**Background**

Nurseries, building contractors and field robotics labs want to move pallets, tools and test equipment over wet ground where a wheeled trolley bogs down. They need a battery-driven, radio-steered tracked carrier with a flat deck. It is sold from a catalogue as a bare chassis, and customers add their own equipment. We expect to sell 150 a year.

**Goals**

- Carry 300 kg on a 1,200 × 1,000 mm pallet, set down either way round without overhang.
- Reach at least 2 km/h, with 3 kW of rated drive power in total.
- Start, stop and hold on a 10° ramp with full load.
- Turn on the spot on dry concrete with full load. Turns are short and scattered through the work.
- Run for 3 hours of mostly level driving on one charge.
- Let the owner retension the tracks and change the batteries with hand tools.

**Constraints**

- At most 1,350 mm wide and 1,700 mm long, to pass site gates and fit a small trailer. Deck no higher than 500 mm, for loading by hand.
- At most 500 kg without load, for the trailer.
- At least 70 mm of ground clearance under the body.
- Must not scar paved yards.
- Works outdoors in rain, mud and grit, up to 35 °C.
- Charges from our existing 72 V chargers.
- A stop button on the vehicle must act without software. Loss of the radio signal must stop the vehicle.
- Works cost at most €7,500.
- We have a general engineering works with machining, fabrication, plastics, painting and assembly. Regular suppliers cover castings, forgings, mouldings, pressings, heat treatment, electronics, hydraulics and transmission parts.

**Design reasoning**

## What a loaded turn asks

I budget 380 kg for the vehicle, but the pieces as sized add up to about 434 kg. The loads below therefore use 734 kg, or 7.2 kN with payload.

Rolling resistance on level ground is about 5%, or 360 N. The sprocket's pitch radius is 12 × 72 / 2π = 137.5 mm, so level driving takes 360 × 0.1375 / 2 = 25 N m a side. A 10° ramp adds 1,250 N and brings this to 111 N m.

The turn on concrete is harder. Four road rollers a side, 105 and 315 mm from the middle, scrub sideways at a mean arm of 210 mm. At a friction of 0.7 each track must push 0.7 × 7,200 × 0.21 / 1.02 = 1,040 N. With rolling resistance that is 167 N m a side.

If sprocket and idler, 576 mm from the middle, shared the ground equally with the rollers, the mean arm would be 332 mm and the torque about 250 N m. So the road rollers run 6 mm lower than the end wheels. On soft ground the whole track still carries.

## Deck over the tracks

| Choice | Taken | Rejected | Why |
|---|---|---|---|
| Deck | above the tracks | between them | two 180 mm tracks leave 990 mm of the 1,350 limit, too little for the pallet |
| Drive | worm box, motor lengthwise | planetary box in line with the axle | the planetary wastes less, but costs more, and about 385 mm of box and motor won't fit in half the hull, 352 mm |
| Battery | sealed lead, 59 kg | lithium | lithium saves some 40 kg, which the mass limit doesn't need, at a higher price |
| Rollers | rigid | sprung | at 0.72 m/s springs don't earn their cost |

The deck is 1,200 × 1,500 mm, with corners cut back 80 mm. A 3 mm plate lies on a frame of 40 × 40 × 2 tube. Two 40 × 60 bearers carry the frame along the hull's sides. The lugs reach 346 mm above ground and the frame starts at 389.5, which leaves 43 mm for mud and track movement.

## Getting 185 N m into each track

A 1.5 kW motor gives 4.8 N m at 3,000 rpm. Through 60:1 at about 64% efficiency this is 185 N m at 50 rpm, or 0.72 m/s.

| Sprocket torque, each side | N m |
|---|---|
| Level / 10° ramp | 25 / 111 |
| Turn at friction 0.7 / 0.8 | 167 / 188 |
| Drive, rated / peak | 185 / 280 |
| From rest at the controller's 40 A, estimate | 195 |
| Size 75 box, continuous, estimate | 160 |

The box is the weak link. It is right for ramps and short turns, not for continuous turning. A thermistor in each box therefore cuts the commands back from 85 °C.

A worm can creep backwards, so each motor has a 4 N m spring brake. The ramp asks 86 / 60 = 1.4 N m of it, even with no friction in the gears.

At peak torque the track pulls 2.0 kN. With about 0.46 kN of slack tension in each run, the sprocket sees 3 kN sideways. Hung from the gearbox alone, that load acts 163 mm from the box's mouth and bends the 28 mm shaft end to 227 MPa, reversing every turn. A UCF207 flange bearing on the inner rail cuts the overhang to 43 mm and carries about 3.7 kN.

The gearbox bolts to an 8 mm plate welded inside the hull wall. Its feet hang 7 mm below the top of the hull floor, so a shallow well is let in under each box and the rest of the floor stays at 94 mm.

## Running gear that lives in grit

The track is a rubber belt with steel bars, in the stock section 180 × 72 but built to order with 44 links. Rubber spares the paving, and a stock section avoids a mould. The sprocket's twelve hardened teeth push on the bars.

When the vehicle straddles a ridge, one roller a side carries 3.6 kN. Each roller shares this between two 6204 bearings, behind shaft seals that run on stainless spacers. A 20 mm axle screws in from outside and clamps the stack between two 6 mm rails.

Driven the other way, the tight run goes round the idler, which then sees 2 × 2.5 = 5 kN. An M16 rod takes this at 5,000 / 157 = 32 MPa. The idler slides 45 mm back for fitting the track and 16 mm out for wear. That takes up 32 mm, or 1% of the belt.

## Dry inside, cool enough

The hull is a folded stainless tub with screwed end panels on foam gaskets. Foam tape seals the deck, and one-way grommets drain the floor and wells.

At rated load the gearboxes lose 2 × (1,508 − 969) = 1,080 W. A 160 m³/h filter fan carries off about 54 W/K, so the air warms by 20 K, and more with the motors' losses. The fan blows between the motors, and the air leaves behind the gearboxes.

## Power, leads and stopping

Six 12 V, 32 Ah batteries give 72 V and 2.3 kWh. Their lead runs through an 80 A fuse, an isolator and a contactor to a two-channel controller. Battery leads are 10 mm² and phase leads 6 mm², clipped along the hull walls.

A stop button sits at each end. With one at the control end alone, whoever stands behind the drives would have to get round 1.5 m of deck to reach it. Each button has two contacts, in series with the other button's. One cuts the coil supply of contactor and brakes, and the other opens the controller's enable line. The antenna stands outside the steel hull.

## Pieces and processes

At 150 vehicles a year, press tools for sheet parts would not pay. Laser, brake and saw need none. The 1,500 rollers do pay for a casting pattern.

| Pieces | Material | Process |
|---|---|---|
| Hull tub, wells, end panels | stainless 304 | laser; tub and wells folded |
| Rails, tension bridges, fork yokes, side covers | S355 | laser; fork yokes also tapped |
| Deck plate, end frames, gussets, reducer plates, fork arms, caps, washers | S235 | laser; reducer plates also milled |
| Battery tray and strap | S235 | laser, folded |
| Cross tubes, bearers, deck tubes, strap tube, stand-offs | S235 | sawn, drilled |
| Rollers, idlers | ductile iron | sand cast, turned |
| Sprockets | 42CrMo4 | sand cast, turned, teeth hardened |
| Drive shafts | 42CrMo4 | turned, milled, ground |
| Axles | C45 | turned from hexagon bar, ground |
| Sleeves, bushes; spacers | S235; 304 | turned |
| Electrics plate | aluminium 5052 | laser, folded |
| Pads | EPDM, foam | laser or die cut |
| Interface board | FR4 | etched, assembled |

Motors, gearboxes, tracks, bearings, seals, batteries and switchgear are bought.

## Building it and getting back in

Hull, rails and bearers are welded in a jig and coated. Then come idlers, rollers, gearmotors, shafts, sprockets and tracks, followed by electrics, batteries, panels, side covers and deck.

With the deck plate off, the batteries lift out through a 380 mm bay in the frame. A gearmotor needs the frame off too, which is six M8 screws, and first the track, sprocket, flange bearing and shaft on its side. Track tension is set with a 24 mm spanner through windows in the outer rail, once the side cover is off.

## Check against the brief

| Target | Verdict |
|---|---|
| Pallet either way | met: 1,200 × 1,500 deck |
| 300 kg | met by calculation for a pallet: a third of it on a runner over the long deck edge gives 981 × (1,460 − 500) / 4 / 2,940 = 80 MPa at the tube's middle rivet-nut hole, against 235. All of it on that runner would give 240, and on the middle of the edge alone 365, which bends the tube. So the catalogue must tell customers to spread their equipment's load and to put at most 150 kg there, which gives 183. If jolts, still to be worked out, take that past 235, the tube needs a thicker wall |
| 1,350 × 1,700, deck 500 | met: 1,208 over the cover screws, 1,512 with a worn track, 439 over the deck screws |
| 500 kg | met: about 434 by calculation, over my own budget |
| 70 mm clearance | met: 79 under the well drains |
| 2 km/h, 3 kW | met: 2.6 km/h, 2 × 1.5 kW |
| 10° ramp | met by calculation: 111 of 185 N m, or of about 195 from rest; the brakes stop and hold it with 4 N m against 1.4 |
| Turn on concrete | to be tested: within the rated torque at friction 0.7, slightly over it at 0.8, and for short turns only. If it stalls, the controller must give more than 40 A |
| 3 hours | to be tested: 80% of 2.3 kWh at an estimated 600 W is just 3 h; a shortfall means larger batteries |
| Spare the paving | to be tested: only rubber touches the ground, but turns scrub it sideways and may leave black marks, which would call for a non-marking track compound |
| Rain, mud, 35 °C | to be tested, above all the gearbox temperature; boxes that cut back on level ground need a larger size or fan |
| 72 V charger | to be tested: the socket takes 72 V and up to 10 A. Only a plug that bridges its two pilot pins keeps the vehicle from driving off on charge, so one comes with each vehicle, to be wired to the charger's lead. The buyer must say whether the chargers suit lead batteries and start behind a blocking diode |
| Stop and signal loss | to be tested, with each of the two buttons by itself, and with the receiver's failsafe set to stop |
| Hand-tool service | met: hex key, spanners and screwdriver do both jobs, but the 42 kg deck plate takes two people |
| €7,500 | not costed, which must be done before release; lead batteries, worm boxes, a stock track section and tool-free sheet work serve it |

design.py (build123d, millimetres) builds the pieces and their assembly, and ends with product, the parts list, where each made piece names the folder of its shop programs. Its other words: bodies: what moves as one, the first standing still; joins: how the copies of a body hold; joints: a tree, each at 0 in the pose drawn; stops: copies that meet at the end of a range; couples: gears, screws, belts and cables; rolls: how it runs on the floor; cables: drawn only; order: each copy with the way it comes from, and how far; show: about six seconds of the product at work; along: threaded on before the wire is fixed; carries: the load of its use; yearly: how many are made in a year; spec: the ratings, loads, sizes and flows of such a product; drives: what moves each axis; tools: tool points with their payload; tolerances: datums, sizes and fits that matter, by piece. Part 1 of 3:

FILE: design.py
"""Electric tracked robot chassis: flat deck, two rubber tracks, two 72 V worm drives.

x runs across the vehicle and y along it. The control panel is at -y, the drives are at +y.
"""

from math import atan2, cos, degrees, pi, radians, sin, tan

from build123d import *


SIDES = (1, -1)  # right, left
UP = (Align.CENTER, Align.CENTER, Align.MIN)
DOWN = (Align.CENTER, Align.CENTER, Align.MAX)

pitch, track_w, track_x = 72, 180, 510
teeth, span_links = 12, 16
links = 2 * span_links + teeth
wheel_y = span_links * pitch / 2
pitch_r = teeth * pitch / (2 * pi)
lug_r, tread_r, edge_r, path_r = 170, 152, 140, 128
roller_ys = (-315, -105, 105, 315)
roller_drop = 6  # the road rollers carry on hard ground, so that a turn scrubs only the middle of the track
axis_z = lug_r + roller_drop
groove_w, groove_h = 20, 4  # between the two rows of lugs
track_phase, lug_stagger = 48, 16
lug_top = [(17, -24), (30, -24), (30, -9), (55, -13), (90, 7), (90, 26), (55, 7), (30, 9), (30, 24), (17, 24)]
path_w, channel_w, channel_r = 110, 26, 145
bar_l, bar_h, bar_r, horn_h, horn_w = 36, 24, 135, 24, 17

# Deck
deck_w, deck_l, deck_cut, deck_t = 1200, 1500, 80, 3
tube, tube_wall, tube_r = 40, 2, 4
hull_top = 388
tape_t, tape_gap = 2, 1.5  # foam tape under and on the frame; the rivet nuts' heads limit its squeeze to a quarter
frame_z = hull_top + tape_gap
plate_z = frame_z + tube + tape_gap
deck_z = plate_z + deck_t
screw_inset, end_screw_pitch, side_screw_pitch = 15, 250, 325
bearer_h, bearer_wall, cap_t = 60, 2.5, 3
frame_screw_ys = (-450, 0, 450)
stringer_holes, weld_vent = (11, 18), 6
member_ys = (-570, -170, 250, 674)  # the outer two lie over the end frames; the batteries lift out through the middle bay
skin_play = 2  # round the screws through deck plate and side covers, for the weldments
rivet_nuts = {6: (9, 13, 14), 8: (11, 16, 16)}  # body, flat head, length
weld_nuts = {6: (11, 5, 8), 12: (19, 10, 14.8), 16: (24, 13, 18.8)}  # DIN 929: hexagon, height, pilot
weld_nut_holes = {d: pilot + 0.2 for d, (_, _, pilot) in weld_nuts.items()}

# Hull
hull_w, hull_z, panel_y, panel_t = 710, 94, -590, 2
hull_l, hull_t, hull_r = 1280, 3, 4
hull_h = hull_top - hull_z
hull_y0 = panel_y + panel_t
hull_y1 = hull_y0 + hull_l
wall_x, floor_z = hull_w / 2, hull_z + hull_t
bearer_x = wall_x + tube / 2
plate_t, frame_border, opening_r, weld_gap = 6, 38, 15, 0.25
end_frame_size = (hull_w - 2 * (hull_t + weld_gap), hull_top - floor_z)
gasket_w, gasket_t, gasket_gap = 10, 7, weld_nuts[6][1]  # each panel lands on its weld nuts and on the tub's edge
panel_screws = [(x, z) for z in (118, 371) for x in (-333, 0, 333)]
row_z, switch_x, stop_x, lamp_at = 266, -92, 120, (-52, 257)
meter_bezel, meter_body = (45, 25), (40, 20)
device_hole = 22.5  # IEC 60947-5-1 mounting hole for 22 mm devices
cross, cross_wall, cross_r, cross_y, cross_z = 50, 3, 6, 210, 135

# Drive end panel, by x and z: the fan blows forward between the motors, and the air returns along them to an outlet behind each reducer
fan_at, fan_size, outlet_ats, outlet_size = (0, 243), (204, 177, 30), [(s * 245, 276) for s in SIDES], (150, 125, 16)  # flange, cut-out, depth
strip_x, hood_h, fan_d, fan_h = 136, 12, 172, 51
isolator_at, socket_at, diode_at = (-strip_x, 310), (-strip_x, 250), (-195, 165)
far_stop_at = (195, 165)  # below the outlet, and beside the reducer
fuse_ats = {"control": (-strip_x, 205), "charge": (-strip_x, 162)}
antenna_at, receiver_at = (strip_x, 215), (strip_x, 300)
isolator_flange, isolator_d, isolator_l, isolator_pitch = 60, 48, 58, 46
isolator_terminals = [(11, 7, 7), (-11, 7, 7), (14, -10, 3), (-14, -10, 4)]  # x, y, lead: inlet, outlet, and two taps on the outlet
isolator_holes = [(a * isolator_pitch / 2, b * isolator_pitch / 2) for a in SIDES for b in SIDES]
diode = ((36, 26, 30), [(-25, 0), (25, 0)], [(-10, 0, 4), (10, 0, 4)])  # case, fixing holes, terminals
isolator_screws, diode_screws = [[(x + a, z + b) for a, b in holes] for (x, z), holes in ((isolator_at, isolator_holes), (diode_at, diode[1]))]
device_screws = isolator_screws + diode_screws

# Side cover
cover_h, cover_x, cover_t = 244, 593, 3
cover_screws = [(y, z) for y in (-360, 360) for z in (-80, 80)]
chevron_tips, chevron_run, chevron_w, chevron_h = (230, 405, 580), 68, 35, 118
rosette_r, rosette_hole, rosette_slot_r, rosette_slot_w, rosette_slot_arc = 48, 15, 26, 12, 44

# Track frame
rail_gap, rail_h, nose_r, taper_y = 124, 188, 50, 420
stack_play = 0.5  # a wheel with its spacers goes in between rails or fork arms with this play, and its axle draws them in
inner_x = track_x - rail_gap / 2 - plate_t
outer_x = track_x + rail_gap / 2
inner_end, outer_end = (wheel_y + 82, 144), 395
mud_windows = ([(60, 160), (260, 330)], (171, 248))  # inner rail: spans to each side of the middle, and heights
spanner_windows = ([(60, 183), (237, 300)], (152, 254))  # outer rail: a spanner swings 50 degrees on each tension nut
gusset_ys, gusset_h = (-470, 490, 650), 130  # each spans the bearer's whole width and runs down to the floor's bend, so that no end stands on free sheet
gusset_neck, gusset_r = 15, 30  # the neck keeps its edge clear of the track
standoff_d, standoff_l = 16, cover_x - outer_x - plate_t

# Wheels: rim radius, hub radius, bearing (bore, outside, width), circlip groove (diameter, width), sleeve (outside, bore, collar), spacer (outside), thread, hexagon
ROLLER = dict(r=70, hub=32, bearing=(20, 47, 14), groove=(49.5, 1.85), clip=1.75, sleeve=(26, 21, 45), spacer=28, thread=(16, 2), hexagon=27)  # 6204, DIN 472
IDLER = dict(r=path_r, hub=35, bearing=(25, 52, 15), groove=(55, 2.15), clip=2, sleeve=(32, 26, 50), spacer=32, thread=(20, 2.5), hexagon=30)  # 6205, DIN 472
wheel_w, waist_w, web_t, rim_t, lip_t, rim_edge, cast_fillet, cast_draft = 104, 64, 7, 9, 3, 1.5, 4, 5
seal_w, collar_w = 7, 6  # DIN 3760 seals; the sleeve's collar keeps it in line for the axle
seal_z = wheel_w / 2 - 1 - seal_w
seat_z = seal_z - lip_t
roller_places = [(y, axis_z - roller_drop - path_r + ROLLER["r"]) for y in roller_ys] + [(0, axis_z + path_r - ROLLER["r"])]
axle_head, slip, press_fit, laser_play = 7, 0.02, 0.02, 0.3
roller_grip = rail_gap + 2 * plate_t
roller_axle_ls = (plate_t + rail_gap - 2, roller_grip + weld_nuts[16][1] + 3)  # to the end of the seat, and to the tip

# Tensioner
slack, tighten = 45, 16  # to fit the track, and to take up 1% of its length as it wears
fork_play, fork_h, yoke_t, yoke_y = 1, 44, 15, -440
fork_w = rail_gap - 2 * fork_play
bush_l, bush_d, slot_play = plate_t + 2 * fork_play, IDLER["sleeve"][0], 0.5
idler_grip = fork_w + 2 * bush_l
idler_axle_ls = (idler_grip - 3, idler_grip + 32)
rod_d, rod_pitch, rod_l, rod_y, bridge_t, bridge_h = 16, 2, 310, -458, 10, 44
bridge_ys = {way: -cross_y + way * cross / 2 for way in (-1, 1)}  # a bridge is flush with each side of the cross tube, so that both nuts stand clear of it

# Drive
tip_d, sprocket_t = 285, 22
flank_angle, rim_r, spoke_w, spoke_t, sprocket_draft = 28, 100, 30, 16, 2
hub_d, hub_l, hub_back, hub_edge = 58, 70, 13, 0.5
ratio, worm_z = 60, 75
box_half, box_low, box_high, box_l, box_flange, box_foot = 57, 86, 119, 172, 113, 112  # NMRV 075
hollow_l, spigot_d, spigot_h, box_circle = 120, 95, 3, 115  # size 75 worm reducer, side face
box_screws = [(box_circle / 2 * cos(radians(a + 22.5)), box_circle / 2 * sin(radians(a + 22.5))) for a in range(0, 360, 45)]
mount_size, mount_t, mount_bore, mount_edge = (200, 146), 8, spigot_d + 0.3, 0.5
box_x = wall_x - hull_t - mount_t - box_half
box_play, well_w, well_l, well_top = 4, 150, box_l + 20, hull_z + 12  # a well in the floor takes each reducer's feet
well_x, well_z = wall_x - well_w / 2, axis_z - box_low - box_play - hull_t
drain_d, front_drains, well_drain = 16, [(s * 325, -555) for s in SIDES], (-50, 0)
probe_at, probe_h = box_screws[2], 20  # a thermistor in a spare hole of each reducer's inner face
shaft_x = box_x + hollow_l / 2
shaft_ds, shaft_edge, shaft_hole = (28, 35, 30), 1, 40  # reducer bore 28 H8, UCF207 bore, sprocket bore
shaft_ends = (2 - hollow_l, track_x - hub_back - shaft_x + hub_l - 2)
shaft_step = track_x - hub_back - shaft_x
key_w, key_h, key_depth, hub_key_depth = 8, 7, 4, 3.3  # DIN 6885 A
keys = [(shaft_ds[0], -hollow_l / 2, 80), (shaft_ds[2], shaft_step + 34, 63)]  # seat, middle, length
end_tap, end_tap_depth, end_drill_depth, end_washer_d = 10, 24, 30, 44
flange_square, flange_t, flange_set_z = 92, 16, 39  # UCF207
flange_washer_t, lip_squeeze = 2.5, 0.5
flange_bolts = [(a * flange_square / 2, b * flange_square / 2) for a in SIDES for b in SIDES]
motor_frame, motor_circle, motor_flange_t, motor_l, brake_l, motor_shaft = 110, 130, 12, 175, 60, (19, 40)
motor_screws = [(a * motor_circle / 2 * cos(pi / 4), b * motor_circle / 2 * cos(pi / 4)) for a in SIDES for b in SIDES]
motor_y, motor_z = wheel_y - box_flange, axis_z + worm_z
phase_glands, tail_glands = [(x, 68, -140) for x in (-20, 0, 20)], [(x, 0, -motor_l - brake_l - 10) for x in (-18, 18)]

# Batteries
battery_size, battery_pitch, battery_count, pole_y, pole_h = (77, 267, 170), 77, 6, 112, 8  # 12 V 32 Ah block
battery_xs = [(k - (battery_count - 1) / 2) * battery_pitch for k in range(battery_count)]
pack_w = battery_count * battery_pitch
pad_l = pack_w - 8
grip_size, grip_z, boot_h = (50, 14, 22), 140, 20  # a finger recess in each end, and a boot on each pole
pack_play, side_pad_size = 4, (150, 12, 6)  # narrow strips of foam fill the play round the batteries, squeezed by a third
tray_t, tray_l, tray_h, pad_t, pad_r = 2, 560, 40, 3, 5
tray_w = battery_size[1] + 2 * (pack_play + tray_t)
battery_z = floor_z + tray_t + pad_t
strap_t, strap_w, strap_foot, strap_tube_l = 3, 70, 42, 460
foam_t, pad_squeeze = 10, 3  # takes up the spread in the batteries' height
strap_half = pack_w / 2 + strap_t + pack_play
strap_h = pad_t + battery_size[2] + foam_t - pad_squeeze + strap_t
stud_d, stud_l, foot_hole, washer_t = 6, 20, 8, 1.6  # studs clinched flush into the floor: tray, strap and electrics plate come off from above
tray_studs = [(a * (strap_half + 26), b * 20) for a in SIDES for b in SIDES]

# Electrics, placed on their plate by x and y
shelf_t, shelf_half, shelf_h, shelf_foot, shelf_ys = 3, 275, 28, 30, (-560, -255)
shelf_z = floor_z + shelf_h
shelf_studs = [(a * (shelf_half + 19), y) for a in SIDES for y in (shelf_ys[0] + 30, shelf_ys[1] - 30)]
ear_t, terminal_depth = 5, 12  # terminals lie this deep under their covers
units = {  # place, case, fixing holes, terminals (x, y, lead)
    "controller": ((0, -435), (190, 130, 68), [(x, y) for x in (-103, 103) for y in (-45, 45)], []),
    "fuse block": ((-190, -296), (86, 40, 44), [(-52, 0), (52, 0)], [(-30, 0, 7), (30, 0, 7)]),
    "relay": ((-190, -385), (50, 44, 44), [(-32, 0), (32, 0)], [(-15, 12, 3), (0, 12, 3), (15, 0, 3), (-5, -12, 3)]),
    "contactor": ((-190, -490), (56, 56, 84), [(-38, 0), (38, 0)], [(-15, 14, 7), (15, 14, 7), (15, -4, 3), (0, -18, 4)]),
    "busbar": ((190, -285), (96, 24, 40), [(-56, 0), (56, 0)], [(-36, 0, 7), (-12, 0, 3), (12, 0, 4), (36, 0, 7)]),
    "converter": ((190, -515), (74, 66, 48), [(-45, 0), (45, 0)], [(-26, -14, 3), (-26, 20, 3), (26, 20, 4), (-14, -24, 2), (-14, 10, 2)]),
    "resistor": ((0, -535), (50, 20, 30), [(-32, 0), (32, 0)], [(-18, 0, 3), (18, 0, 3)]),
}
controller_terminals = [(x, 85, 16) for x in range(-63, 64, 18)]
plug_xs, plug_z, plug_size = (-62, 0, 62), 50, (34, 36, 16)  # D-sub hoods
board_at, board_size, board_t, board_lift = (195, -402), (130, 100), 1.6, 10
board_holes = [(a * (board_size[0] / 2 - 5), b * (board_size[1] / 2 - 5)) for a in SIDES for b in SIDES]
board_z = shelf_z - shelf_t + board_lift
socket_pitch, socket_y = 22, 41
socket_rows = {-1: ("contactor", "controller", "lamp", "stop", "supply"), 1: ("left drive", "charger", "fan", "receiver", "right drive")}
board_plugs = {name: ((k - 2) * socket_pitch, s * socket_y) for s, row in socket_rows.items() for k, name in enumerate(row)}
clinch_hole, standoff_hole, shelf_r = 6.4, 4.2, 4
loom_x, signal_z, phase_z, tail_z, lane, lanes = wall_x - hull_t - 8, 251, 310, 361, 8, 4
clip_places = [(y, z) for z in (signal_z, phase_z) for y in (-150, 70)] + [(y, tail_z) for y in (-150, 160, 450)]

carton_size, carton_at = (260, 113, 72), (-405, -518)


# ---------------------------------------------------------------- sections and helpers

def box_section(w, h, wall, r):
    with BuildSketch() as section:
        RectangleRounded(w, h, r)
        RectangleRounded(w - 2 * wall, h - 2 * wall, r - wall, mode=Mode.SUBTRACT)
    return section.sketch


def folded_section(corners, t, r):
    """A strip of thickness t along a mid-line of square corners, bent to inside radius r."""
    points = [Vector(c) for c in corners]
    lefts = [Vector(0, 0, 1).cross(b - a).normalized() * (t / 2) for a, b in zip(points, points[1:])]
    shifts = [lefts[0], *(a + b for a, b in zip(lefts, lefts[1:])), lefts[-1]]
    with BuildSketch() as section:
        Polygon(*[p - d for p, d in zip(points, shifts)], *[p + d for p, d in zip(points, shifts)][::-1], align=None)
        for p, d, a, b in zip(points[1:], shifts[1:], lefts, lefts[1:]):
            inside = d if a.cross(b).Z > 0 else -d
            fillet(section.vertices().sort_by_distance(p + inside)[0], r)
            fillet(section.vertices().sort_by_distance(p - inside)[0], r + t)
    return section.sketch


def turned(profile):
    """A solid of revolution about z through (radius, z) corners."""
    with BuildPart() as part:
        with BuildSketch(Plane.XZ):
            Polygon(*profile, align=None)
        revolve(axis=Axis.Z)
    return part.part


def ring(outside, bore, length, edge=0):
    with BuildPart() as part:
        with BuildSketch():
            Circle(outside / 2)
            Circle(bore / 2, mode=Mode.SUBTRACT)
        extrude(amount=length)
        if edge:
            chamfer(part.edges().filter_by(GeomType.CIRCLE).filter_by(lambda e: e.radius > outside / 2 - 0.01), edge)
    return part.part


# The track bends round these centres, from the sprocket on; at each it sets off at an angle about x
track_centres = [Vector(0, wheel_y, 0), Vector(0, -wheel_y, 0), Vector(0, roller_ys[0], -roller_drop), Vector(0, roller_ys[-1], -roller_drop)]
track_lean = degrees(atan2(roller_drop, wheel_y - roller_ys[-1]))
track_angles = [0, 180 - track_lean, 180, 180 + track_lean, 360]
track_legs = [(Pos(a) * Rot(start, 0, 0), (b - a).length, end - start)  # place, straight, and the bend after it
              for a, b, start, end in zip(track_centres, track_centres[1:] + track_centres[:1], track_angles, track_angles[1:])]


def track_place(run):
    """On the line through the centres, run mm along the pitch line from the top of the sprocket: y points back against the run, z points outward."""
    run %= links * pitch
    for place, straight, bend in track_legs:
        if run <= straight + radians(bend) * pitch_r:
            return place * Pos(0, -min(run, straight), 0) * Rot(degrees(max(run - straight, 0) / pitch_r), 0, 0)
        run -= straight + radians(bend) * pitch_r


# ---------------------------------------------------------------- deck

def deck_outline():
    with BuildSketch() as outline:
        Rectangle(deck_w, deck_l)
        chamfer(outline.vertices(), deck_cut)
    return outline.sketch


deck_screws = [(k * end_screw_pitch, s * (deck_l / 2 - screw_inset)) for s in SIDES for k in range(-2, 3)] \
    + [(s * (deck_w / 2 - screw_inset), k * side_screw_pitch) for s in SIDES for k in range(-2, 3)]
mitre = 22.5
rim_lengths = {"end": deck_w - 2 * deck_cut, "side": deck_l - 2 * deck_cut, "corner": deck_cut / cos(pi / 4)}
stringer_l = deck_l - 2 * tube


def make_deck_plate():
    outline = deck_outline()
    with BuildPart() as part:
        with BuildSketch():
            add(outline)
            with Locations(*deck_screws):
                Circle((6 + skin_play) / 2, mode=Mode.SUBTRACT)
        extrude(amount=deck_t)
    return part.part


def rim_tube(length, screw_pitch=0):
    """A mitred tube of the deck's rim; its long face is at -y."""
    section = box_section(tube, tube, tube_wall, tube_r)
    with BuildPart() as part:
        with BuildSketch(Plane.YZ):
            add(section)
        extrude(amount=length / 2, both=True)
        for s in SIDES:
            split(bisect_by=Plane((s * length / 2, -tube / 2, 0), z_dir=(s * cos(radians(mitre)), sin(radians(mitre)), 0)), keep=Keep.BOTTOM)
        if screw_pitch:
            with Locations(*[(k * screw_pitch, screw_inset - tube / 2, tube / 2) for k in range(-2, 3)]):
                Hole(rivet_nuts[6][0] / 2, tube / 2)
    return part.part


def make_deck_end_tube():
    return rim_tube(rim_lengths["end"], end_screw_pitch)


def make_deck_side_tube():
    return rim_tube(rim_lengths["side"], side_screw_pitch)


def make_deck_corner_tube():
    return rim_tube(rim_lengths["corner"])


def make_deck_stringer():
    section = box_section(tube, tube, tube_wall, tube_r)
    with BuildPart() as part:
        with BuildSketch(Plane.YZ):
            add(section)
        extrude(amount=stringer_l / 2, both=True)
        with Locations(*[(x, 0, tube / 2) for x in frame_screw_ys]):
            CounterBoreHole(stringer_holes[0] / 2, stringer_holes[1] / 2, tube / 2, tube)  # the screw head passes the top wall
    return part.part


def make_deck_cross_member():
    section = box_section(tube, tube, tube_wall, tube_r)
    with BuildPart() as part:
        with BuildSketch(Plane.YZ):
            add(section)
        extrude(amount=hull_w / 2, both=True)
        with Locations((0, 0, -tube / 2)):
            Cylinder(weld_vent / 2, tube / 2, align=UP, mode=Mode.SUBTRACT)  # weld vent and drain
    return part.part


def make_bearer():
    section = box_section(tube, bearer_h, bearer_wall, tube_r)
    with BuildPart() as part:
        with BuildSketch(Plane.YZ):
            add(section)
        extrude(amount=deck_l / 2 - cap_t, both=True)
        with Locations(*[(x, 0, bearer_h / 2) for x in frame_screw_ys]):
            Hole(rivet_nuts[8][0] / 2, bearer_h / 2)
    return part.part


def make_bearer_cap():
    with BuildPart() as part:
        with BuildSketch():
            RectangleRounded(tube, bearer_h, tube_r)
        extrude(amount=cap_t)
    return part.part


# ---------------------------------------------------------------- hull

def channel_corners(width, bottom, left_top, right_top):
    """Mid-line of a channel of hull sheet, from its outer sizes."""
    half, low = (width - hull_t) / 2, bottom + hull_t / 2
    return [(-half, left_top), (-half, low), (half, low), (half, right_top)]


tub_corners = channel_corners(hull_w, hull_z, hull_top, hull_top)
well_across, well_along = channel_corners(well_w, well_z, floor_z, well_top), channel_corners(well_l, well_z, floor_z, floor_z)
well_end_w = well_w - 2 * (hull_t + weld_gap)
notch_x, notch_l = wall_x - well_w - weld_gap, well_l + 2 * weld_gap


def wall_openings():
    """In y and z: cross tubes, drive shaft and reducer screws."""
    with BuildSketch() as openings:
        with Locations(*[(s * cross_y, cross_z + weld_gap) for s in SIDES]):
            RectangleRounded(cross + 2 * weld_gap, cross + 2 * weld_gap, cross_r)
        with Locations((wheel_y, axis_z)):
            Circle(shaft_hole / 2)
            with Locations(*box_screws):
                Circle(9 / 2)
    return openings.sketch


def floor_openings():
    with BuildSketch() as openings:
        with Locations(*front_drains):
            Circle(drain_d / 2)
        with Locations(*tray_studs, *shelf_studs):
            Circle(stud_d / 2)
    return openings.sketch


def make_hull_tub():
    section, walls, floor = folded_section(tub_corners, hull_t, hull_r), wall_openings(), floor_openings()
    with BuildPart() as part:
        with BuildSketch(Plane.XZ.offset(-hull_y1)):
            add(section)
        extrude(amount=hull_l)
        with BuildSketch(Plane.YZ):
            add(walls)
        extrude(amount=hull_w, both=True, mode=Mode.SUBTRACT)
        with Locations(*[(s * wall_x, wheel_y, well_top) for s in SIDES]):
            Box(2 * (wall_x - notch_x), notch_l, well_top - well_z, align=DOWN, mode=Mode.SUBTRACT)
        with BuildSketch(Plane.XY.offset(hull_z)):
            add(floor)
        extrude(amount=hull_t, mode=Mode.SUBTRACT)
    return part.part


def make_reducer_well():
    """A tray that is let into the tub, its tall side into the wall; its corner reliefs are welded shut."""
    across, along = folded_section(well_across, hull_t, hull_r), folded_section(well_along, hull_t, hull_r)
    bend = hull_r + hull_t
    with BuildPart() as part:
        with BuildSketch(Plane.XZ):
            add(across)
        extrude(amount=well_l / 2 - bend, both=True)
        with BuildSketch(Plane.YZ):
            add(along)
        extrude(amount=well_w / 2 - bend, both=True)
        for x, top in (well_across[0], well_across[-1]):
            with Locations((x, 0, well_z + bend)):
                Box(hull_t, well_l, top - well_z - bend, align=UP)
        with Locations(*[(0, s * (well_l - hull_t) / 2, well_z + bend) for s in SIDES]):
            Box(well_end_w, hull_t, floor_z - well_z - bend, align=UP)
        with Locations((*well_drain, well_z + hull_t)):
            Hole(drain_d / 2, hull_t)
    return part.part


def end_opening(margin=0):
    w, h = end_frame_size
    with BuildSketch() as opening:
        with Locations((0, floor_z + h / 2)):
            RectangleRounded(w - 2 * (frame_border - margin), h - 2 * (frame_border - margin), opening_r + margin)
    return opening.sketch


def make_end_frame():
    opening = end_opening()
    with BuildPart() as part:
        with BuildSketch() as outline:
            with Locations((0, floor_z)):
                Rectangle(*end_frame_size, align=(Align.CENTER, Align.MIN))
            fillet(outline.vertices().group_by(Axis.Y)[0], hull_r + 1)
            add(opening, mode=Mode.SUBTRACT)
            with Locations(*panel_screws):
                Circle(weld_nut_holes[6] / 2, mode=Mode.SUBTRACT)
        extrude(amount=plate_t)
    return part.part


def panel_blank():
    with BuildSketch() as blank:
        with Locations((0, hull_z + hull_h / 2)):
            Rectangle(hull_w, hull_h)
        fillet(blank.vertices().group_by(Axis.Y)[0], hull_r + hull_t)
        with Locations(*panel_screws):
            Circle(7 / 2, mode=Mode.SUBTRACT)
    return blank.sketch


def make_control_panel():
    blank = panel_blank()
    with BuildPart() as part:
        with BuildSketch():
            add(blank)
            with Locations((switch_x, row_z), (stop_x, row_z)):
                Circle(device_hole / 2, mode=Mode.SUBTRACT)
            with Locations(lamp_at):
                Circle(8.3 / 2, mode=Mode.SUBTRACT)
            with Locations((0, row_z)):
                Rectangle(meter_body[0] + laser_play, meter_body[1] + laser_play, mode=Mode.SUBTRACT)
        extrude(amount=panel_t)
    return part.part


def make_drive_end_panel():
    blank = panel_blank()
    with BuildPart() as part:
        with BuildSketch():
            add(blank)
            for places, d in (([socket_at, *fuse_ats.values(), far_stop_at], device_hole), ([antenna_at], 8.3), ([isolator_at], isolator_d + 1), (device_screws, 5.5)):
                with Locations(*places):
                    Circle(d / 2, mode=Mode.SUBTRACT)
            for places, (_, cut_out, _) in (([fan_at], fan_size), (outlet_ats, outlet_size)):
                with Locations(*places):
                    Rectangle(cut_out + laser_play, cut_out + laser_play, mode=Mode.SUBTRACT)
        extrude(amount=panel_t)
    return part.part


def make_cross_tube():
    section = box_section(cross, cross, cross_wall, cross_r)
    with BuildPart() as part:
        with BuildSketch(Plane.YZ):
            add(section)
        extrude(amount=outer_x, both=True)
        with Locations(*[(s * track_x, 0, -cross / 2) for s in SIDES]):
            Cylinder(weld_vent / 2, cross / 2, align=UP, mode=Mode.SUBTRACT)  # weld vent and drain
    return part.part


def make_reducer_plate():
    with BuildPart() as part:
        with BuildSketch():
            RectangleRounded(*mount_size, 10)
            with Locations(*box_screws):
                Circle(9 / 2, mode=Mode.SUBTRACT)
        extrude(amount=mount_t)
        with Locations((0, 0, mount_t)):
            CounterSinkHole(mount_bore / 2, mount_bore / 2 + mount_edge, counter_sink_angle=90)  # takes the reducer's spigot, with room for weld shrinkage
    return part.part


# ---------------------------------------------------------------- track frame

def rail_blank(tail, axle_hole, windows):
    """What both rails share, in y and z; tail: the corners of the drive end, from below."""
    nose_y, low, high = -wheel_y - tighten - nose_r, axis_z - rail_h / 2, axis_z + rail_h / 2
    with BuildSketch() as blank:
        Polygon((nose_y, axis_z + nose_r), (nose_y, axis_z - nose_r), (-taper_y, low), *tail, (-taper_y, high), align=None)
        fillet(blank.vertices().group_by(Axis.X)[0], 35)
        fillet(blank.vertices().group_by(Axis.X)[-1], 12)
        with Locations((-wheel_y + (slack - tighten) / 2, axis_z)):
            SlotOverall(slack + tighten + bush_d, bush_d + slot_play, mode=Mode.SUBTRACT)
        with Locations(*roller_places):
            Circle(axle_hole / 2, mode=Mode.SUBTRACT)
        spans, (z0, z1) = windows
        for y0, y1 in spans:
            with Locations(*[(s * (y0 + y1) / 2, (z0 + z1) / 2) for s in SIDES]):
                RectangleRounded(y1 - y0, z1 - z0, 8, mode=Mode.SUBTRACT)
    return blank.sketch


def make_inner_rail():
    end_y, end_h = inner_end
    blank = rail_blank([(taper_y, axis_z - rail_h / 2), (end_y, axis_z - end_h / 2), (end_y, axis_z + end_h / 2), (taper_y, axis_z + rail_h / 2)],
                       weld_nut_holes[16], mud_windows)
    with BuildPart() as part:
        with BuildSketch():
            add(blank)
            with Locations(*[(s * cross_y, cross_z + weld_gap) for s in SIDES]):
                RectangleRounded(cross + 2 * weld_gap, cross + 2 * weld_gap, cross_r, mode=Mode.SUBTRACT)
            with Locations((wheel_y, axis_z)):
                Circle(60 / 2, mode=Mode.SUBTRACT)
                with Locations(*flange_bolts):
                    Circle(weld_nut_holes[12] / 2, mode=Mode.SUBTRACT)
                with Locations(*box_screws):
                    Circle(14 / 2, mode=Mode.SUBTRACT)  # lets a straight key reach the reducer screws, until the flange bearing covers it
        extrude(amount=plate_t)
    return part.part


def make_outer_rail():
    blank = rail_blank([(outer_end, axis_z - rail_h / 2), (outer_end, axis_z + rail_h / 2)], ROLLER["bearing"][0] + laser_play, spanner_windows)
    with BuildPart() as part:
        with BuildSketch():
            add(blank)
            with Locations(*[(y, axis_z + z) for y, z in cover_screws]):
                Circle(9 / 2, mode=Mode.SUBTRACT)  # drill and tap run out here behind each stand-off
        extrude(amount=plate_t)
    return part.part


def make_gusset():
    """From the hull's wall at x = 0 to the inner rail; y = 0 is the height of the wheel axes."""
    reach, low, top = inner_x - wall_x, -gusset_h / 2, hull_top - bearer_h - axis_z
    foot, knee = floor_z + hull_r - axis_z, (tube, top - gusset_neck)
    with BuildPart() as part:
        with BuildSketch() as outline:
            Polygon((0, foot), (reach, low), (reach, -low), knee, (tube, top), (0, top), align=None)
            fillet(outline.vertices().sort_by_distance(knee)[0], gusset_r)
            with Locations((reach / 2, 15)):
                SlotOverall(gusset_h - 30, 35, rotation=90, mode=Mode.SUBTRACT)
        extrude(amount=plate_t)
    return part.part


def make_cover_standoff():
    with BuildPart() as part:
        Cylinder(standoff_d / 2, standoff_l, align=UP)
        with Locations((0, 0, standoff_l)):
            Hole(8 / 2)  # M8
    return part.part


def make_side_cover():
    with BuildPart() as part:
        with BuildSketch():
            SlotCenterToCenter(2 * wheel_y, cover_h)
            for s in SIDES:
                for tip in chevron_tips:
                    corners = [(0, 0), (chevron_run, chevron_h / 2), (chevron_run + chevron_w, chevron_h / 2), (chevron_w, 0), (chevron_run + chevron_w, -chevron_h / 2), (chevron_run, -chevron_h / 2)]
                    Polygon(*[(s * (tip - a), s * b) for a, b in corners], align=None, mode=Mode.SUBTRACT)
            with PolarLocations(rosette_r, 8):
                Circle(rosette_hole / 2, mode=Mode.SUBTRACT)
            for angle in range(0, 360, 90):
                with BuildLine(mode=Mode.PRIVATE) as arc:
                    CenterArc((0, 0), rosette_slot_r, angle - rosette_slot_arc / 2, rosette_slot_arc)
                SlotArc(arc.edge(), rosette_slot_w, mode=Mode.SUBTRACT)
            with Locations(*cover_screws):
                Circle((8 + skin_play) / 2, mode=Mode.SUBTRACT)
        extrude(amount=cover_t)
    return part.part


# ---------------------------------------------------------------- rollers, idlers and tensioner

def wheel_outline(size):
    """Half section of a twin-rim wheel as cast, without its bore; the rims straddle the guide horns."""
    r, hub, face, waist = size["r"], size["hub"], wheel_w / 2, waist_w / 2
    dish, lean = waist + web_t, (face - waist - web_t) * tan(radians(cast_draft))
    upper = [(hub, waist), (r, waist), (r, face), (r - rim_t + lean, face), (r - rim_t, dish), (hub + lean, dish), (hub, face), (0, face)]
    with BuildSketch() as outline:
        Polygon(*[(a, -b) for a, b in reversed(upper)], *upper, align=None)
        fillet([v for v in outline.vertices() if abs(abs(v.Y) - dish) < 0.01 or abs(abs(v.Y) - waist) < 0.01 and v.X < r - 1], cast_fillet)
    return outline.sketch


def wheel_bore(size):
    """From the mouth to the lip: both bearing seats are bored in one holding."""
    (_, outside, width), (groove_d, groove_w), face = size["bearing"], size["groove"], wheel_w / 2
    seat, inner = (outside - press_fit) / 2, seat_z - width
    return [(seat + 0.5, face), (seat, face - 0.5), (seat, seat_z + groove_w), (groove_d / 2, seat_z + groove_w), (groove_d / 2, seat_z), (seat, seat_z),
            (seat, inner - 1), (seat + 0.3, inner - 3), (seat + 0.3, 3 - inner), (seat, 1 - inner), (seat, -seat_z), (seat - 3, -seat_z), (seat - 3, -seal_z)]


def seal_seat(size):
    """Behind the lip, on to the other face."""
    seat, face = (size["bearing"][1] - press_fit) / 2, wheel_w / 2
    return [(seat, -seal_z), (seat, 0.5 - face), (seat + 0.5, -face)]


def twin_wheel(size):
    outline = wheel_outline(size)
    with BuildPart() as part:
        with BuildSketch(Plane.XZ):
            add(outline)
            Polygon((0, wheel_w / 2), (0, -wheel_w / 2), *reversed(wheel_bore(size) + seal_seat(size)), align=None, mode=Mode.SUBTRACT)
        revolve(axis=Axis.Z)
        chamfer(part.edges().filter_by(GeomType.CIRCLE).filter_by(lambda e: e.radius > size["r"] - 0.01 and abs(e.center().Z) > waist_w / 2 + 1), rim_edge)
    return part.part


def make_roller():
    return twin_wheel(ROLLER)


def make_idler():
    return twin_wheel(IDLER)


def axle_profile(size, lengths):
    """From under the head to the tip: bearing seat, shoulder, relief, thread."""
    seat, (d, lead), (shoulder, tip) = (size["bearing"][0] - slip) / 2, size["thread"], [-length for length in lengths]
    root, relief = d / 2 - 0.75 * lead, shoulder - 2 * lead
    return [(seat, 0), (seat, shoulder + 0.8), (seat - 0.8, shoulder), (root, shoulder), (root, relief), (d / 2, relief), (d / 2, tip + 0.75 * lead), (root, tip)]


def head_chamfer(size):
    return [(size["hexagon"] / 2 - 1, axle_head), (size["hexagon"] / 2 + 4, axle_head - 5 * tan(radians(30)))]


def axle(size, lengths):
    profile = axle_profile(size, lengths)
    with BuildPart() as part:
        with BuildSketch():
            RegularPolygon(size["hexagon"] / 2, 6, major_radius=False)
        extrude(amount=axle_head)
        with BuildSketch(Plane.XZ):
            Polygon((0, 0), (0, profile[-1][1]), *reversed(profile), align=None)
        revolve(axis=Axis.Z)
        with BuildSketch(Plane.XZ):
            Polygon(*head_chamfer(size), (size["hexagon"] / 2 + 4, axle_head), align=None)
        revolve(axis=Axis.Z, mode=Mode.SUBTRACT)
    return part.part


def make_roller_axle():
    return axle(ROLLER, roller_axle_ls)


def make_idler_axle():
    return axle(IDLER, idler_axle_ls)


# Outside, bore, length and lead-in of the rings that the axles clamp; the seals run on the spacers, and keep them in the wheel
# Inside its lead-in, a spacer's face reaches past the corner radius of the bearing's inner ring
ring_edge, spacer_edge, ring_play = 0.4, 1, 0.2
rings = {"roller spacer": (ROLLER["spacer"], ROLLER["bearing"][0] + ring_play, (rail_gap - stack_play) / 2 - seat_z, spacer_edge),
         "idler spacer": (IDLER["spacer"], IDLER["bearing"][0] + ring_play, (fork_w - stack_play) / 2 - plate_t - seat_z, spacer_edge),
         "idler bush": (bush_d, IDLER["bearing"][0] + ring_play, bush_l, ring_edge)}


def sleeve_end(size):
    """From one end of the sleeve to the top of its collar; z = 0 is its middle."""
    (outside, _, collar), end = [d / 2 for d in size["sleeve"]], seat_z - size["bearing"][2]
    return [(outside - ring_edge, end), (outside, end - ring_edge), (outside, collar_w / 2), (collar - ring_edge, collar_w / 2), (collar, collar_w / 2 - ring_edge)]


def sleeve(size):
    upper, bore = sleeve_end(size), size["sleeve"][1] / 2
    upper = [(bore, upper[0][1]), *upper]
    return turned(upper + [(r, -z) for r, z in reversed(upper)])


def make_roller_sleeve():
    return sleeve(ROLLER)


def make_roller_spacer():
    return ring(*rings["roller spacer"])


def make_idler_sleeve():
    return sleeve(IDLER)


def make_idler_spacer():
    return ring(*rings["idler spacer"])


def make_idler_bush():
    return ring(*rings["idler bush"])


def make_fork_arm():
    with BuildPart() as part:
        with BuildSketch():
            Circle(fork_h / 2)
            Rectangle(wheel_y + yoke_y + yoke_t, fork_h, align=(Align.MIN, Align.CENTER))
            Circle((IDLER["bearing"][0] + laser_play) / 2, mode=Mode.SUBTRACT)
        extrude(amount=plate_t)
    return part.part


def make_fork_yoke():
    with BuildPart() as part:
        with BuildSketch():
            Rectangle(fork_w - 2 * plate_t, fork_h)
        extrude(amount=yoke_t)
        with Locations((0, 0, yoke_t)):
            Hole(rod_d / 2)  # M16
    return part.part


def make_tension_bridge():
    with BuildPart() as part:
        with BuildSketch():
            with Locations((0, cross_z + cross / 2 - axis_z + bridge_h / 2)):
                Rectangle(rail_gap, bridge_h)
            Circle((rod_d + 1) / 2, mode=Mode.SUBTRACT)
        extrude(amount=bridge_t)
    return part.part


# ---------------------------------------------------------------- drive

def sprocket_outline():
    """Rim and teeth for the bars of a 180 x 72 rubber track."""
    root, flare = bar_r - bar_h / 2, tan(radians(flank_angle))
    half = lambda r: (bar_l - bar_h) / 2 + (bar_h / 2 + 0.8) / cos(radians(flank_angle)) + (r - bar_r) * flare
    with BuildSketch() as gap:
        Polygon((root, half(root)), (root, -half(root)), (tip_d / 2, -half(tip_d / 2)), (tip_d / 2, half(tip_d / 2)), align=None)
        fillet(gap.vertices().group_by(Axis.X)[0], 10)
    with BuildSketch() as outline:
        Circle(tip_d / 2)
        with PolarLocations(0, teeth):
            add(gap.sketch, mode=Mode.SUBTRACT)
        fillet([v for v in outline.vertices() if abs(Vector(v).length - tip_d / 2) < 0.01], 6)
    return outline.sketch


def sprocket_windows():
    with BuildSketch() as windows:
        Circle(rim_r)
        Circle(hub_d / 2 + 12, mode=Mode.SUBTRACT)
        with PolarLocations(0, 2):
            Rectangle(tip_d, spoke_w, mode=Mode.SUBTRACT)
            Rectangle(spoke_w, tip_d, mode=Mode.SUBTRACT)
        fillet(windows.vertices(), 10)
    return windows.sketch


def sprocket_casting(hub_stock=0):
    """The sprocket before it is bored; hub_stock is left on the hub's faces and its turned end."""
    outline, windows = sprocket_outline(), sprocket_windows()
    hub, top, back, web, face = hub_d / 2, hub_l - hub_back + hub_stock, -hub_back - hub_stock, spoke_t / 2, sprocket_t / 2
    with BuildPart() as openings:
        for window in windows.faces():
            extrude(window, amount=face + 1, dir=(0, 0, 1), taper=-sprocket_draft)
        mirror(about=Plane.XY)
    with BuildPart() as part:
        extrude(outline, amount=face, taper=sprocket_draft)
        mirror(about=Plane.XY)
        with BuildSketch(Plane.XZ):
            for s in SIDES:
                Polygon((0, s * web), (rim_r + 1, s * web), (rim_r + 5, s * (face + 1)), (0, s * (face + 1)), align=None)
        revolve(axis=Axis.Z, mode=Mode.SUBTRACT)
        with BuildSketch(Plane.XZ) as boss:
            neck = [(hub + hub_stock, top)] if hub_stock else [(hub, face + 4), (hub, top - 1), (hub - 1, top)]
            Polygon((0, back), (hub + 3 - hub_stock / 4, back), (hub + 4.5, -web), (hub + 14, -web), (hub + 14, web), (hub + 5, web), (hub + 4, face + 4), *neck, (0, top), align=None)
            fillet([v for v in boss.vertices() if abs(abs(v.Y) - web) < 0.01 and v.X < hub + 10], cast_fillet)
        revolve(axis=Axis.Z)
        add(openings.part, mode=Mode.SUBTRACT)
    return part.part


def make_sprocket():
    casting, bore = sprocket_casting(), shaft_ds[2] / 2
    with BuildPart() as part:
        add(casting)
        with Locations(Plane((0, 0, -hub_back), z_dir=(0, 0, -1))):
            CounterSinkHole(bore, bore + hub_edge, hub_l, 90)
        with Locations((0, 0, -hub_back)):
            Box(bore + hub_key_depth, key_w, hub_l, align=(Align.MIN, Align.CENTER, Align.MIN), mode=Mode.SUBTRACT)
    return part.part


def shaft_profile():
    (inner, middle, outer), (z0, z1) = [(d - slip) / 2 for d in shaft_ds], shaft_ends
    return [(inner - shaft_edge, z0), (inner, z0 + shaft_edge), (inner, 0), (middle - shaft_edge / 2, 0), (middle, shaft_edge / 2), (middle, shaft_step - shaft_edge / 2),
            (middle - shaft_edge / 2, shaft_step), (outer, shaft_step), (outer, z1 - shaft_edge), (outer - shaft_edge, z1)]


def make_drive_shaft():
    core = (end_tap - 1.5) / 2
    with BuildPart() as part:
        with BuildSketch(Plane.XZ):
            Polygon((0, shaft_ends[0]), *shaft_profile(), (0, shaft_ends[1]), align=None)
            for end, way in zip(shaft_ends, SIDES):
                hole = [(0, 0), (end_tap / 2 + 1, 0), (end_tap / 2, tan(radians(60))), (end_tap / 2, end_tap_depth), (core, end_tap_depth), (core, end_drill_depth), (0, end_drill_depth + core * tan(radians(20)))]
                Polygon(*[(r, end + way * z) for r, z in hole], align=None, mode=Mode.SUBTRACT)  # M10
        revolve(axis=Axis.Z)
        for d, middle, length in keys:
            with BuildSketch(Plane.YZ.offset(d / 2 - key_depth)):
                with Locations((0, middle)):
                    SlotOverall(length, key_w - press_fit, rotation=90)  # P9
            extrude(amount=key_h, mode=Mode.SUBTRACT)
    return part.part


def make_end_washer():
    return ring(end_washer_d, end_tap + 1, plate_t)


# ---------------------------------------------------------------- battery mount and electrics plate

tray_corners = [(s * (tray_w - tray_t) / 2, z) for s, z in ((-1, tray_h), (-1, tray_t / 2), (1, tray_t / 2), (1, tray_h))]


def hat_corners(half, height, foot, t):
    """Mid-line of a hat section: half its outer width, its height and the foot beyond it."""
    right = [(half - t / 2, height - t / 2), (half - t / 2, t / 2), (half + foot, t / 2)]
    return [(-x, z) for x, z in reversed(right)] + right


def make_battery_tray():
    section = folded_section(tray_corners, tray_t, tray_t)
    with BuildPart() as part:
        with BuildSketch(Plane.YZ):
            add(section)
        extrude(amount=tray_l / 2, both=True)
        with Locations(*tray_studs):
            Hole(foot_hole / 2)
    return part.part


def make_battery_strap():
    section = folded_section(hat_corners(strap_half, strap_h, strap_foot, strap_t), strap_t, strap_t)
    with BuildPart() as part:
        with BuildSketch(Plane.XZ):
            add(section)
        extrude(amount=strap_w / 2, both=True)
        with Locations(*tray_studs):
            Hole(foot_hole / 2)
    return part.part


def make_strap_tube():
    section = box_section(tube, tube, tube_wall, tube_r)
    with BuildPart() as part:
        with BuildSketch(Plane.YZ):
            add(section)
        extrude(amount=strap_tube_l / 2, both=True)
    return part.part


def soft_pad(length, width, t):
    with BuildPart() as part:
        with BuildSketch():
            RectangleRounded(length, width, pad_r)
        extrude(amount=t)
    return part.part


def make_battery_pad():
    return soft_pad(pad_l, battery_size[1] - 5, pad_t)


def make_strap_pad():
    return soft_pad(pad_l, strap_w, foam_t)


def make_side_pad():
    return soft_pad(*side_pad_size)


unit_screws = [(x + a, y + b) for (x, y), _, holes, _ in units.values() for a, b in holes]
board_screws = [(board_at[0] + a, board_at[1] + b) for a, b in board_holes]


def make_electrics_plate():
    section = folded_section(hat_corners(shelf_half, shelf_h, shelf_foot, shelf_t), shelf_t, shelf_r)
    with BuildPart() as part:
        with BuildSketch(Plane.XZ.offset(-shelf_ys[1])):
            add(section)
        extrude(amount=shelf_ys[1] - shelf_ys[0])
        for places, d in ((shelf_studs, foot_hole), (unit_screws, clinch_hole), (board_screws, standoff_hole)):
            with Locations(*places):
                Hole(d / 2)
    return part.part


def make_interface_board():
    with BuildPart() as part:
        with BuildSketch():
            RectangleRounded(*board_size, 3)
            with Locations(*board_holes):
                Circle(3.2 / 2, mode=Mode.SUBTRACT)
        extrude(amount=board_t)
    return part.part


# ---------------------------------------------------------------- bought: track and drive units

def make_track():
    """Endless rubber track 180 x 72 with steel bars and cords."""
    right = [(channel_w / 2, channel_r), (channel_w / 2, path_r), (path_w / 2, path_r), (track_w / 2, edge_r), (track_w / 2, tread_r - 2), (track_w / 2 - 2, tread_r),
             (groove_w / 2 + 2, tread_r + groove_h), (groove_w / 2, tread_r)]
    with BuildSketch(Plane.XZ) as section:
        Polygon(*right, *[(-x, z) for x, z in reversed(right)], align=None)
    belt = []
    for place, straight, bend in track_legs:
        with BuildPart() as leg:
            extrude(section.sketch, amount=straight, dir=(0, -1, 0))
            revolve(Pos(0, -straight, 0) * section.sketch, Axis((0, -straight, 0), (1, 0, 0)), bend)
        belt.append(place * leg.part)
    with BuildPart() as lug:
        with BuildSketch(Plane.XY.offset(channel_r + 1)):
            Polygon(*[(x, -run) for x, run in reversed(lug_top)], align=None)
            offset(amount=4.5, kind=Kind.INTERSECTION)
        extrude(amount=lug_r - channel_r, taper=10)
    with BuildPart() as bar:
        with BuildSketch(Plane.YZ):
            with Locations((0, bar_r)):
                SlotOverall(bar_l, bar_h)
        extrude(amount=channel_w / 2 + 2, both=True)
        for s in SIDES:
            with BuildSketch(Plane.XY.offset(path_r + 3)), Locations((s * (channel_w + horn_w + 1) / 2, 0)):
                Rectangle(horn_w, 30)
            with BuildSketch(Plane.XY.offset(path_r - horn_h)), Locations((s * (channel_w + horn_w + 1) / 2, 0)):
                Rectangle(horn_w / 2, 14)
            loft(ruled=True)
    runs = [track_phase + k * pitch for k in range(links)]
    with BuildPart() as lugs:
        with Locations(*[track_place(run - s * lug_stagger / 2) * Rot(0, 0, 90 - 90 * s) for run in runs for s in SIDES]):
            add(lug.part)
        with BuildSketch(Plane.YZ):
            Polygon(*[(c.Y, c.Z) for c in track_centres], align=None)
            offset(amount=lug_r)
        extrude(amount=track_w / 2 - 1, both=True, mode=Mode.INTERSECT)
    with BuildPart() as part:
        add([*belt, lugs.part, *[track_place(run) * bar.part for run in runs]])
    return part.part


def make_reducer_housing():
    """Output along x, worm along y above it, motor flange toward -y."""
    worm = Plane((0, -box_flange, worm_z), x_dir=(-1, 0, 0), z_dir=(0, 1, 0))
    with BuildPart() as part:
        with BuildSketch(Plane.YZ) as side:
            with Locations((0, (box_high - box_low) / 2)):
                Rectangle(box_l, box_high + box_low)
            chamfer(side.vertices(), 14)
        extrude(amount=45, both=True)
        with Locations(*[(x, 0, z) for x in range(-30, 31, 15) for z in (box_high, -box_low)]):
            Box(8, box_l, 10, mode=Mode.SUBTRACT)  # cooling ribs
        with Locations(*[(0, s * 60, -box_low) for s in SIDES]):
            Box(box_foot, 24, 10, align=UP)
        Cylinder(70, 2 * box_half, rotation=(0, 90, 0))
        Cylinder((spigot_d - 2 * slip) / 2, 2 * (box_half + spigot_h), rotation=(0, 90, 0))
        with Locations(worm):
            Cylinder(40, 40, align=UP)
            Cylinder(33, box_flange + box_l / 2 + 4, align=UP)
        with BuildSketch(worm):
            RectangleRounded(motor_frame, motor_frame, 8)
        extrude(amount=14)
        with Locations(worm):
            Cylinder(spigot_d / 2, 4, align=UP, mode=Mode.SUBTRACT)
            Cylinder(32.2 / 2, box_flange + 76, align=UP, mode=Mode.SUBTRACT)
            with Locations((0, 0, box_flange)):
                Cylinder(21, 64.2, mode=Mode.SUBTRACT)
            with Locations(*motor_screws):
                Cylinder(8 / 2, 14, align=UP, mode=Mode.SUBTRACT)
        Cylinder(58, 30.2, rotation=(0, 90, 0), mode=Mode.SUBTRACT)
        Cylinder(45.2 / 2, hollow_l, rotation=(0, 90, 0), mode=Mode.SUBTRACT)
        with Locations(*[(s * (box_half - 9), y, z) for s in SIDES for y, z in box_screws]):
            Cylinder(8 / 2, 18, rotation=(0, 90, 0), mode=Mode.SUBTRACT)
    return part.part


def make_reducer_wheel():
    with BuildPart() as part:
        Cylinder(45 / 2, hollow_l)
        Cylinder(55, 30)
        Cylinder(shaft_ds[0] / 2, hollow_l, mode=Mode.SUBTRACT)
        Box(shaft_ds[0] / 2 + hub_key_depth, key_w, hollow_l, align=(Align.MIN, Align.CENTER, Align.CENTER), mode=Mode.SUBTRACT)
    return part.part


def make_reducer_worm():
    """From the motor flange along z."""
    with BuildPart() as part:
        with Locations((0, 0, 6)):
            Cylinder(32 / 2, box_flange + 69, align=UP)
        with Locations((0, 0, box_flange)):
            Cylinder(19, 64)
        Cylinder(motor_shaft[0] / 2, motor_shaft[1] + 4, align=UP, mode=Mode.SUBTRACT)
        Box(6, 12.3, motor_shaft[1] + 4, align=(Align.CENTER, Align.MIN, Align.MIN), mode=Mode.SUBTRACT)
    return part.part


def make_motor_case():
    """Flange at z = 0, terminal box toward +y, brake and Hall sensors under the tail cover."""
    with BuildPart() as part:
        with BuildSketch():
            RectangleRounded(motor_frame, motor_frame, 8)
            with Locations(*motor_screws):
                Circle(9 / 2, mode=Mode.SUBTRACT)
        extrude(amount=-motor_flange_t)
        Cylinder((spigot_d - 2 * slip) / 2, spigot_h, align=UP)
        Cylinder(50, motor_l, align=DOWN)
        with BuildSketch(Plane.XY.offset(-motor_flange_t - 14)):
            with PolarLocations(51, 24):
                Rectangle(8, 4)
        extrude(amount=motor_flange_t + 24 - motor_l)
        Cylinder(47, motor_l + brake_l, align=DOWN)
        with Locations((0, 63, -105)):
            Box(66, 36, 50)
        with Locations(*phase_glands, *tail_glands):
            Cylinder(7, 11, align=UP)
        with Locations((0, 0, spigot_h)):
            Cylinder(25.2 / 2, motor_l + 40, align=DOWN, mode=Mode.SUBTRACT)
        with Locations((0, 0, -motor_l / 2)):
            Cylinder(31, 110.2, mode=Mode.SUBTRACT)
        with Locations((0, 0, -motor_l - 25)):
            Cylinder(36, 9, mode=Mode.SUBTRACT)
    return part.part


def make_motor_rotor():
    with BuildPart() as part:
        Cylinder((motor_shaft[0] - slip) / 2, motor_shaft[1], align=UP)
        with Locations((0, 0, 7)):
            Box(6, 12, 30, align=(Align.CENTER, Align.MIN, Align.MIN))  # key 6 x 6
        Cylinder(25 / 2, motor_l + 35, align=DOWN)
        with Locations((0, 0, -motor_l / 2)):
            Cylinder(30, 110)
        with Locations((0, 0, -motor_l - 25)):
            Cylinder(35, 8)  # brake disc
    return part.part


def make_flange_bearing_housing():
    with BuildPart() as part:
        with BuildSketch():
            RectangleRounded(flange_square + 25, flange_square + 25, 12.5)
            with Locations(*flange_bolts):
                Circle(14 / 2, mode=Mode.SUBTRACT)
        extrude(amount=flange_t)
        Cone(48, 43, 33, align=UP)
        Cylinder(47.2 / 2, 33, align=UP, mode=Mode.SUBTRACT)
        with Locations((0, 0, 19)):
            Cylinder(54.2 / 2, 12.2, mode=Mode.SUBTRACT)
    return part.part


set_screw_angles = (30, 150)

def make_flange_bearing_ring():
    with BuildPart() as part:
        with Locations((0, 0, 1.5)):
            Cylinder(47 / 2, 43, align=UP)
        with Locations((0, 0, 19)):
            Cylinder(54 / 2, 12)
        Hole(shaft_ds[1] / 2)
        with Locations(*[Pos(0, 0, flange_set_z) * Rot(0, 0, a) * Rot(0, 90, 0) for a in set_screw_angles]):
            Cylinder(8 / 2, 30, align=UP, mode=Mode.SUBTRACT)
    return part.part


def make_v_ring():
    bore = (shaft_ds[1] - 1) / 2  # stretched over the shaft
    return turned([(bore, 2), (bore + 6, 0), (bore + 6.5, 0), (bore + 6.5, 1), (bore + 2, 4), (bore + 4, 4), (bore + 4, 9), (bore, 9)])


def key(length):
    with BuildPart() as part:
        with BuildSketch(Plane.YZ):
            SlotOverall(length, key_w, rotation=90)
        extrude(amount=key_h)
    return part.part


def bearing_rings(size):
    bore, outside, width = size["bearing"]
    return ring(bore + 8.6, bore, width), ring(outside, bore + 9.2, width)


def wheel_seal(size):
    """Its open side, toward +z, faces the dirt."""
    case, lip = size["bearing"][1] / 2, size["spacer"] / 2 - 0.2  # stretched over the spacer
    return turned([(case, 0), (case, seal_w), (case - 2, seal_w), (case - 2, 2), (lip + 3, 2), (lip + 3, seal_w - 1), (lip + 1, seal_w - 1), (lip, seal_w - 2), (lip + 1, 2), (lip + 1, 0)])


def make_reducer_probe():
    with BuildPart() as part:
        with BuildSketch():
            RegularPolygon(13 / 2, 6, major_radius=False)
        extrude(amount=6)
        Cylinder(4, probe_h, align=UP)
        Cylinder(8 / 2, 12, align=DOWN)
    return part.part


def circlip(size):
    outside = size["groove"][0]
    with BuildPart() as part:
        with BuildSketch():
            Circle(outside / 2)
            Circle(outside / 2 - 4.5, mode=Mode.SUBTRACT)
            Rectangle(outside, 12, align=(Align.MIN, Align.CENTER), mode=Mode.SUBTRACT)
        extrude(amount=size["clip"])
    return part.part


# ---------------------------------------------------------------- bought: electrics

def electric_unit(case, holes, terminals):
    """A case on a base with fixing ears; each lead goes down through the terminal cover."""
    w, l, h = case
    with BuildPart() as part:
        with BuildSketch():
            RectangleRounded(max(w, 2 * max(x for x, _ in holes) + 14), max(l, 2 * max(y for _, y in holes) + 14), 4)
            with Locations(*holes):
                Circle(6 / 2, mode=Mode.SUBTRACT)
        extrude(amount=ear_t)
        with BuildSketch():
            RectangleRounded(w, l, 3)
        extrude(amount=h)
        for x, y, d in terminals:
            with Locations((x, y, h)):
                Hole(d / 2 + 1, terminal_depth)
    return part.part


def shelf_unit(name):
    return electric_unit(*units[name][1:])


def make_controller():
    case, (_, l, h) = shelf_unit("controller"), units["controller"][1]
    with BuildPart() as part:
        add(case)
        with Locations(*[(x, 0, h) for x in range(-80, 81, 16)]):
            Box(8, l, 14, mode=Mode.SUBTRACT)
        with Locations(*[(x, y - 10, z) for x, y, z in controller_terminals]):
            Box(15, 20, 20)
        with Locations(*[(x, l / 2, plug_z) for x in plug_xs]):
            Box(25, 12, 8)  # D-sub sockets: Hall sensors, commands, Hall sensors
    return part.part


def make_controller_plug():
    with BuildPart() as part:
        Box(*plug_size, align=(Align.CENTER, Align.MIN, Align.CENTER))
        Box(25 - 2 * press_fit, 12, 8 - 2 * press_fit, mode=Mode.SUBTRACT)
        with Locations((0, plug_size[1] - 12, 0)):
            Cylinder(5, plug_size[2], align=UP)
    return part.part


def make_isolator():
    """Its flange lies on the panel, and its covered terminals are at the back."""
    with BuildPart() as part:
        with BuildSketch():
            RectangleRounded(isolator_flange, isolator_flange, 6)
            with Locations(*isolator_holes):
                Circle(6 / 2, mode=Mode.SUBTRACT)
        extrude(amount=ear_t)
        Cylinder(isolator_d / 2, isolator_l, align=DOWN)
        with Locations((0, 0, ear_t)):
            Hole(12.2 / 2, ear_t + 12)
        with Locations((0, 0, -8)):
            Cylinder(18.2 / 2, 4.2, mode=Mode.SUBTRACT)  # the knob's cam
        for x, y, d in isolator_terminals:
            with Locations((x, y, -isolator_l)):
                Cylinder(d / 2 + 1, terminal_depth, align=UP, mode=Mode.SUBTRACT)
    return part.part


def make_isolator_knob():
    with BuildPart() as part:
        with Locations((0, 0, ear_t + 0.1)):
            Cylinder(23, 10, align=UP)
            Cylinder(6, ear_t + 10, align=DOWN)
        with Locations((0, 0, -8)):
            Cylinder(18 / 2, 4)
        with BuildSketch(Plane.XY.offset(ear_t + 10)):
            SlotOverall(44, 12, rotation=90)
        extrude(amount=22)
    return part.part


def louvred_housing(flange, cut_out, depth):
    """It snaps into a square cut-out, and its louvres shed rain outward; the filter mat behind them is left out"""
    room = cut_out - 6
    with BuildPart() as part:
        with BuildSketch():
            RectangleRounded(flange, flange, 6)
        extrude(amount=hood_h)
        Box(cut_out, cut_out, depth, align=DOWN)
        Box(room, room, depth, align=DOWN, mode=Mode.SUBTRACT)
        with BuildSketch(Plane.YZ):
            with GridLocations(12, 0, room // 12, 1):
                Polygon((-4.5, 0), (4.5, 0), (4.5 - hood_h, hood_h), (-4.5 - hood_h, hood_h), align=None)
        extrude(amount=room / 2 - 2, both=True, mode=Mode.SUBTRACT)
        with BuildSketch(Plane.XZ):
            for s in SIDES:
                Polygon(*[(s * (cut_out / 2 + a), -panel_t - b) for a, b in ((0, 0), (0.8, 0), (0, 8))], align=None)  # spring catches
        extrude(amount=cut_out / 4, both=True)
    return part.part


def make_filter_fan():
    """The blades are left out"""
    housing, (_, cut_out, depth) = louvred_housing(*fan_size), fan_size
    with BuildPart() as part:
        add(housing)
        with Locations((0, 0, -depth)):
            Box(cut_out, cut_out, 3, align=UP)
            Cylinder(fan_d / 2, fan_h, align=DOWN)
        with Locations((0, 0, 3 - depth)):
            Cylinder(fan_d / 2 - 4, fan_h + 3, align=DOWN, mode=Mode.SUBTRACT)
        with Locations((0, 0, -depth - fan_h)):
            Cylinder(35, fan_h, align=UP)
            Box(fan_d - 4, 10, 5, align=UP)
            Box(10, fan_d - 4, 5, align=UP)
    return part.part


def make_outlet_filter():
    return louvred_housing(*outlet_size)


def make_battery():
    with BuildPart() as part:
        with BuildSketch():
            RectangleRounded(*battery_size[:2], 4)
        extrude(amount=battery_size[2])
        with Locations(*[(0, s * (battery_size[1] - grip_size[1]) / 2, grip_z) for s in SIDES]):
            Box(*grip_size, mode=Mode.SUBTRACT)
        with Locations(*[(0, s * pole_y, battery_size[2]) for s in SIDES]):
            Cylinder(7, pole_h, align=UP)
    return part.part


def make_pole_boot():
    bore = 7 - 0.2  # stretched over the pole
    return turned([(bore, 0), (10, 0), (10, pole_h + 5), (5.5, boot_h), (3.6, boot_h), (3.6, boot_h - 3), (bore, pole_h + 3)])


barrel_l, tab_pitch = 42, 10


def panel_device(collar_d, collar_h, bore_d=0, tab_rows=1, draft=0):
    """A 22 mm device: collar in front of the panel, threaded barrel and pairs of tabs behind it."""
    top, edge = collar_d / 2 - collar_h * tan(radians(draft)), 1.5
    collar = turned([(0, 0), (collar_d / 2, 0), (top, collar_h - edge), (top - edge, collar_h), (0, collar_h)])
    with BuildPart() as part:
        add(collar)
        Cylinder(22 / 2, barrel_l - 8, align=DOWN)
        with GridLocations(tab_pitch, tab_pitch, 2, tab_rows):
            Box(4, 4, barrel_l, align=DOWN)
        if bore_d:
            with Locations((0, 0, collar_h)):
                Hole(bore_d / 2, collar_h + 12)
    return part.part


stop_collar, stop_travel, stop_reach = 32, 5, 52


def make_stop_button_head():
    with BuildPart() as part:
        with BuildSketch(Plane.XZ) as half:
            Polygon((0, -7), (8, -7), (8, stop_collar + stop_travel), (13, stop_collar + stop_travel), (20, stop_reach - 10), (20, stop_reach - 2), (0, stop_reach), align=None)
            fillet(half.vertices().group_by(Axis.X)[-1].sort_by(Axis.Y)[-1], 3)
        revolve(axis=Axis.Z)
    return part.part


def make_power_switch_knob():
    with BuildPart() as part:
        with Locations((0, 0, 10)):
            Cylinder(14, 15, align=UP)
            Cylinder(6, 20, align=DOWN)
        fillet(part.edges().sort_by(Axis.Z)[-1], 2)
        with PolarLocations(15.5, 8), Locations((0, 0, 13)):
            Cylinder(2.5, 12, align=UP, mode=Mode.SUBTRACT)
    return part.part


def make_panel_nut():
    with BuildPart() as part:
        with BuildSketch():
            RegularPolygon(27 / 2, 6, major_radius=False)
            Circle(22 / 2, mode=Mode.SUBTRACT)
        extrude(amount=5)
    return part.part


def make_status_lamp():
    return turned([(0, -22), (3, -22), (3, -14), (4, -14), (4, 0), (5, 0), (5, 1), (2.5, 2.5), (0, 3)])


def make_battery_meter():
    with BuildPart() as part:
        with BuildSketch():
            RectangleRounded(*meter_bezel, 1.5)
        extrude(amount=3)
        with Locations((0, 0, 3)):
            Box(meter_bezel[0] - 8, meter_bezel[1] - 8, 2, mode=Mode.SUBTRACT)
        Box(*meter_body, 22, align=DOWN)
        with BuildSketch(Plane.XZ):
            for s in SIDES:
                Polygon(*[(s * (meter_body[0] / 2 + a), -panel_t - b) for a, b in ((0, 0), (0.8, 0), (0, 8))], align=None)  # spring catches
        extrude(amount=4, both=True)
    return part.part


def make_antenna():
    with BuildPart() as part:
        Cylinder(8, 30, align=UP)
        Cylinder(8 / 2, 14, align=DOWN)
        with Locations(Plane.XZ), Locations((0, 22, 0)):
            Cone(4, 6, 140, align=DOWN)
    return part.part
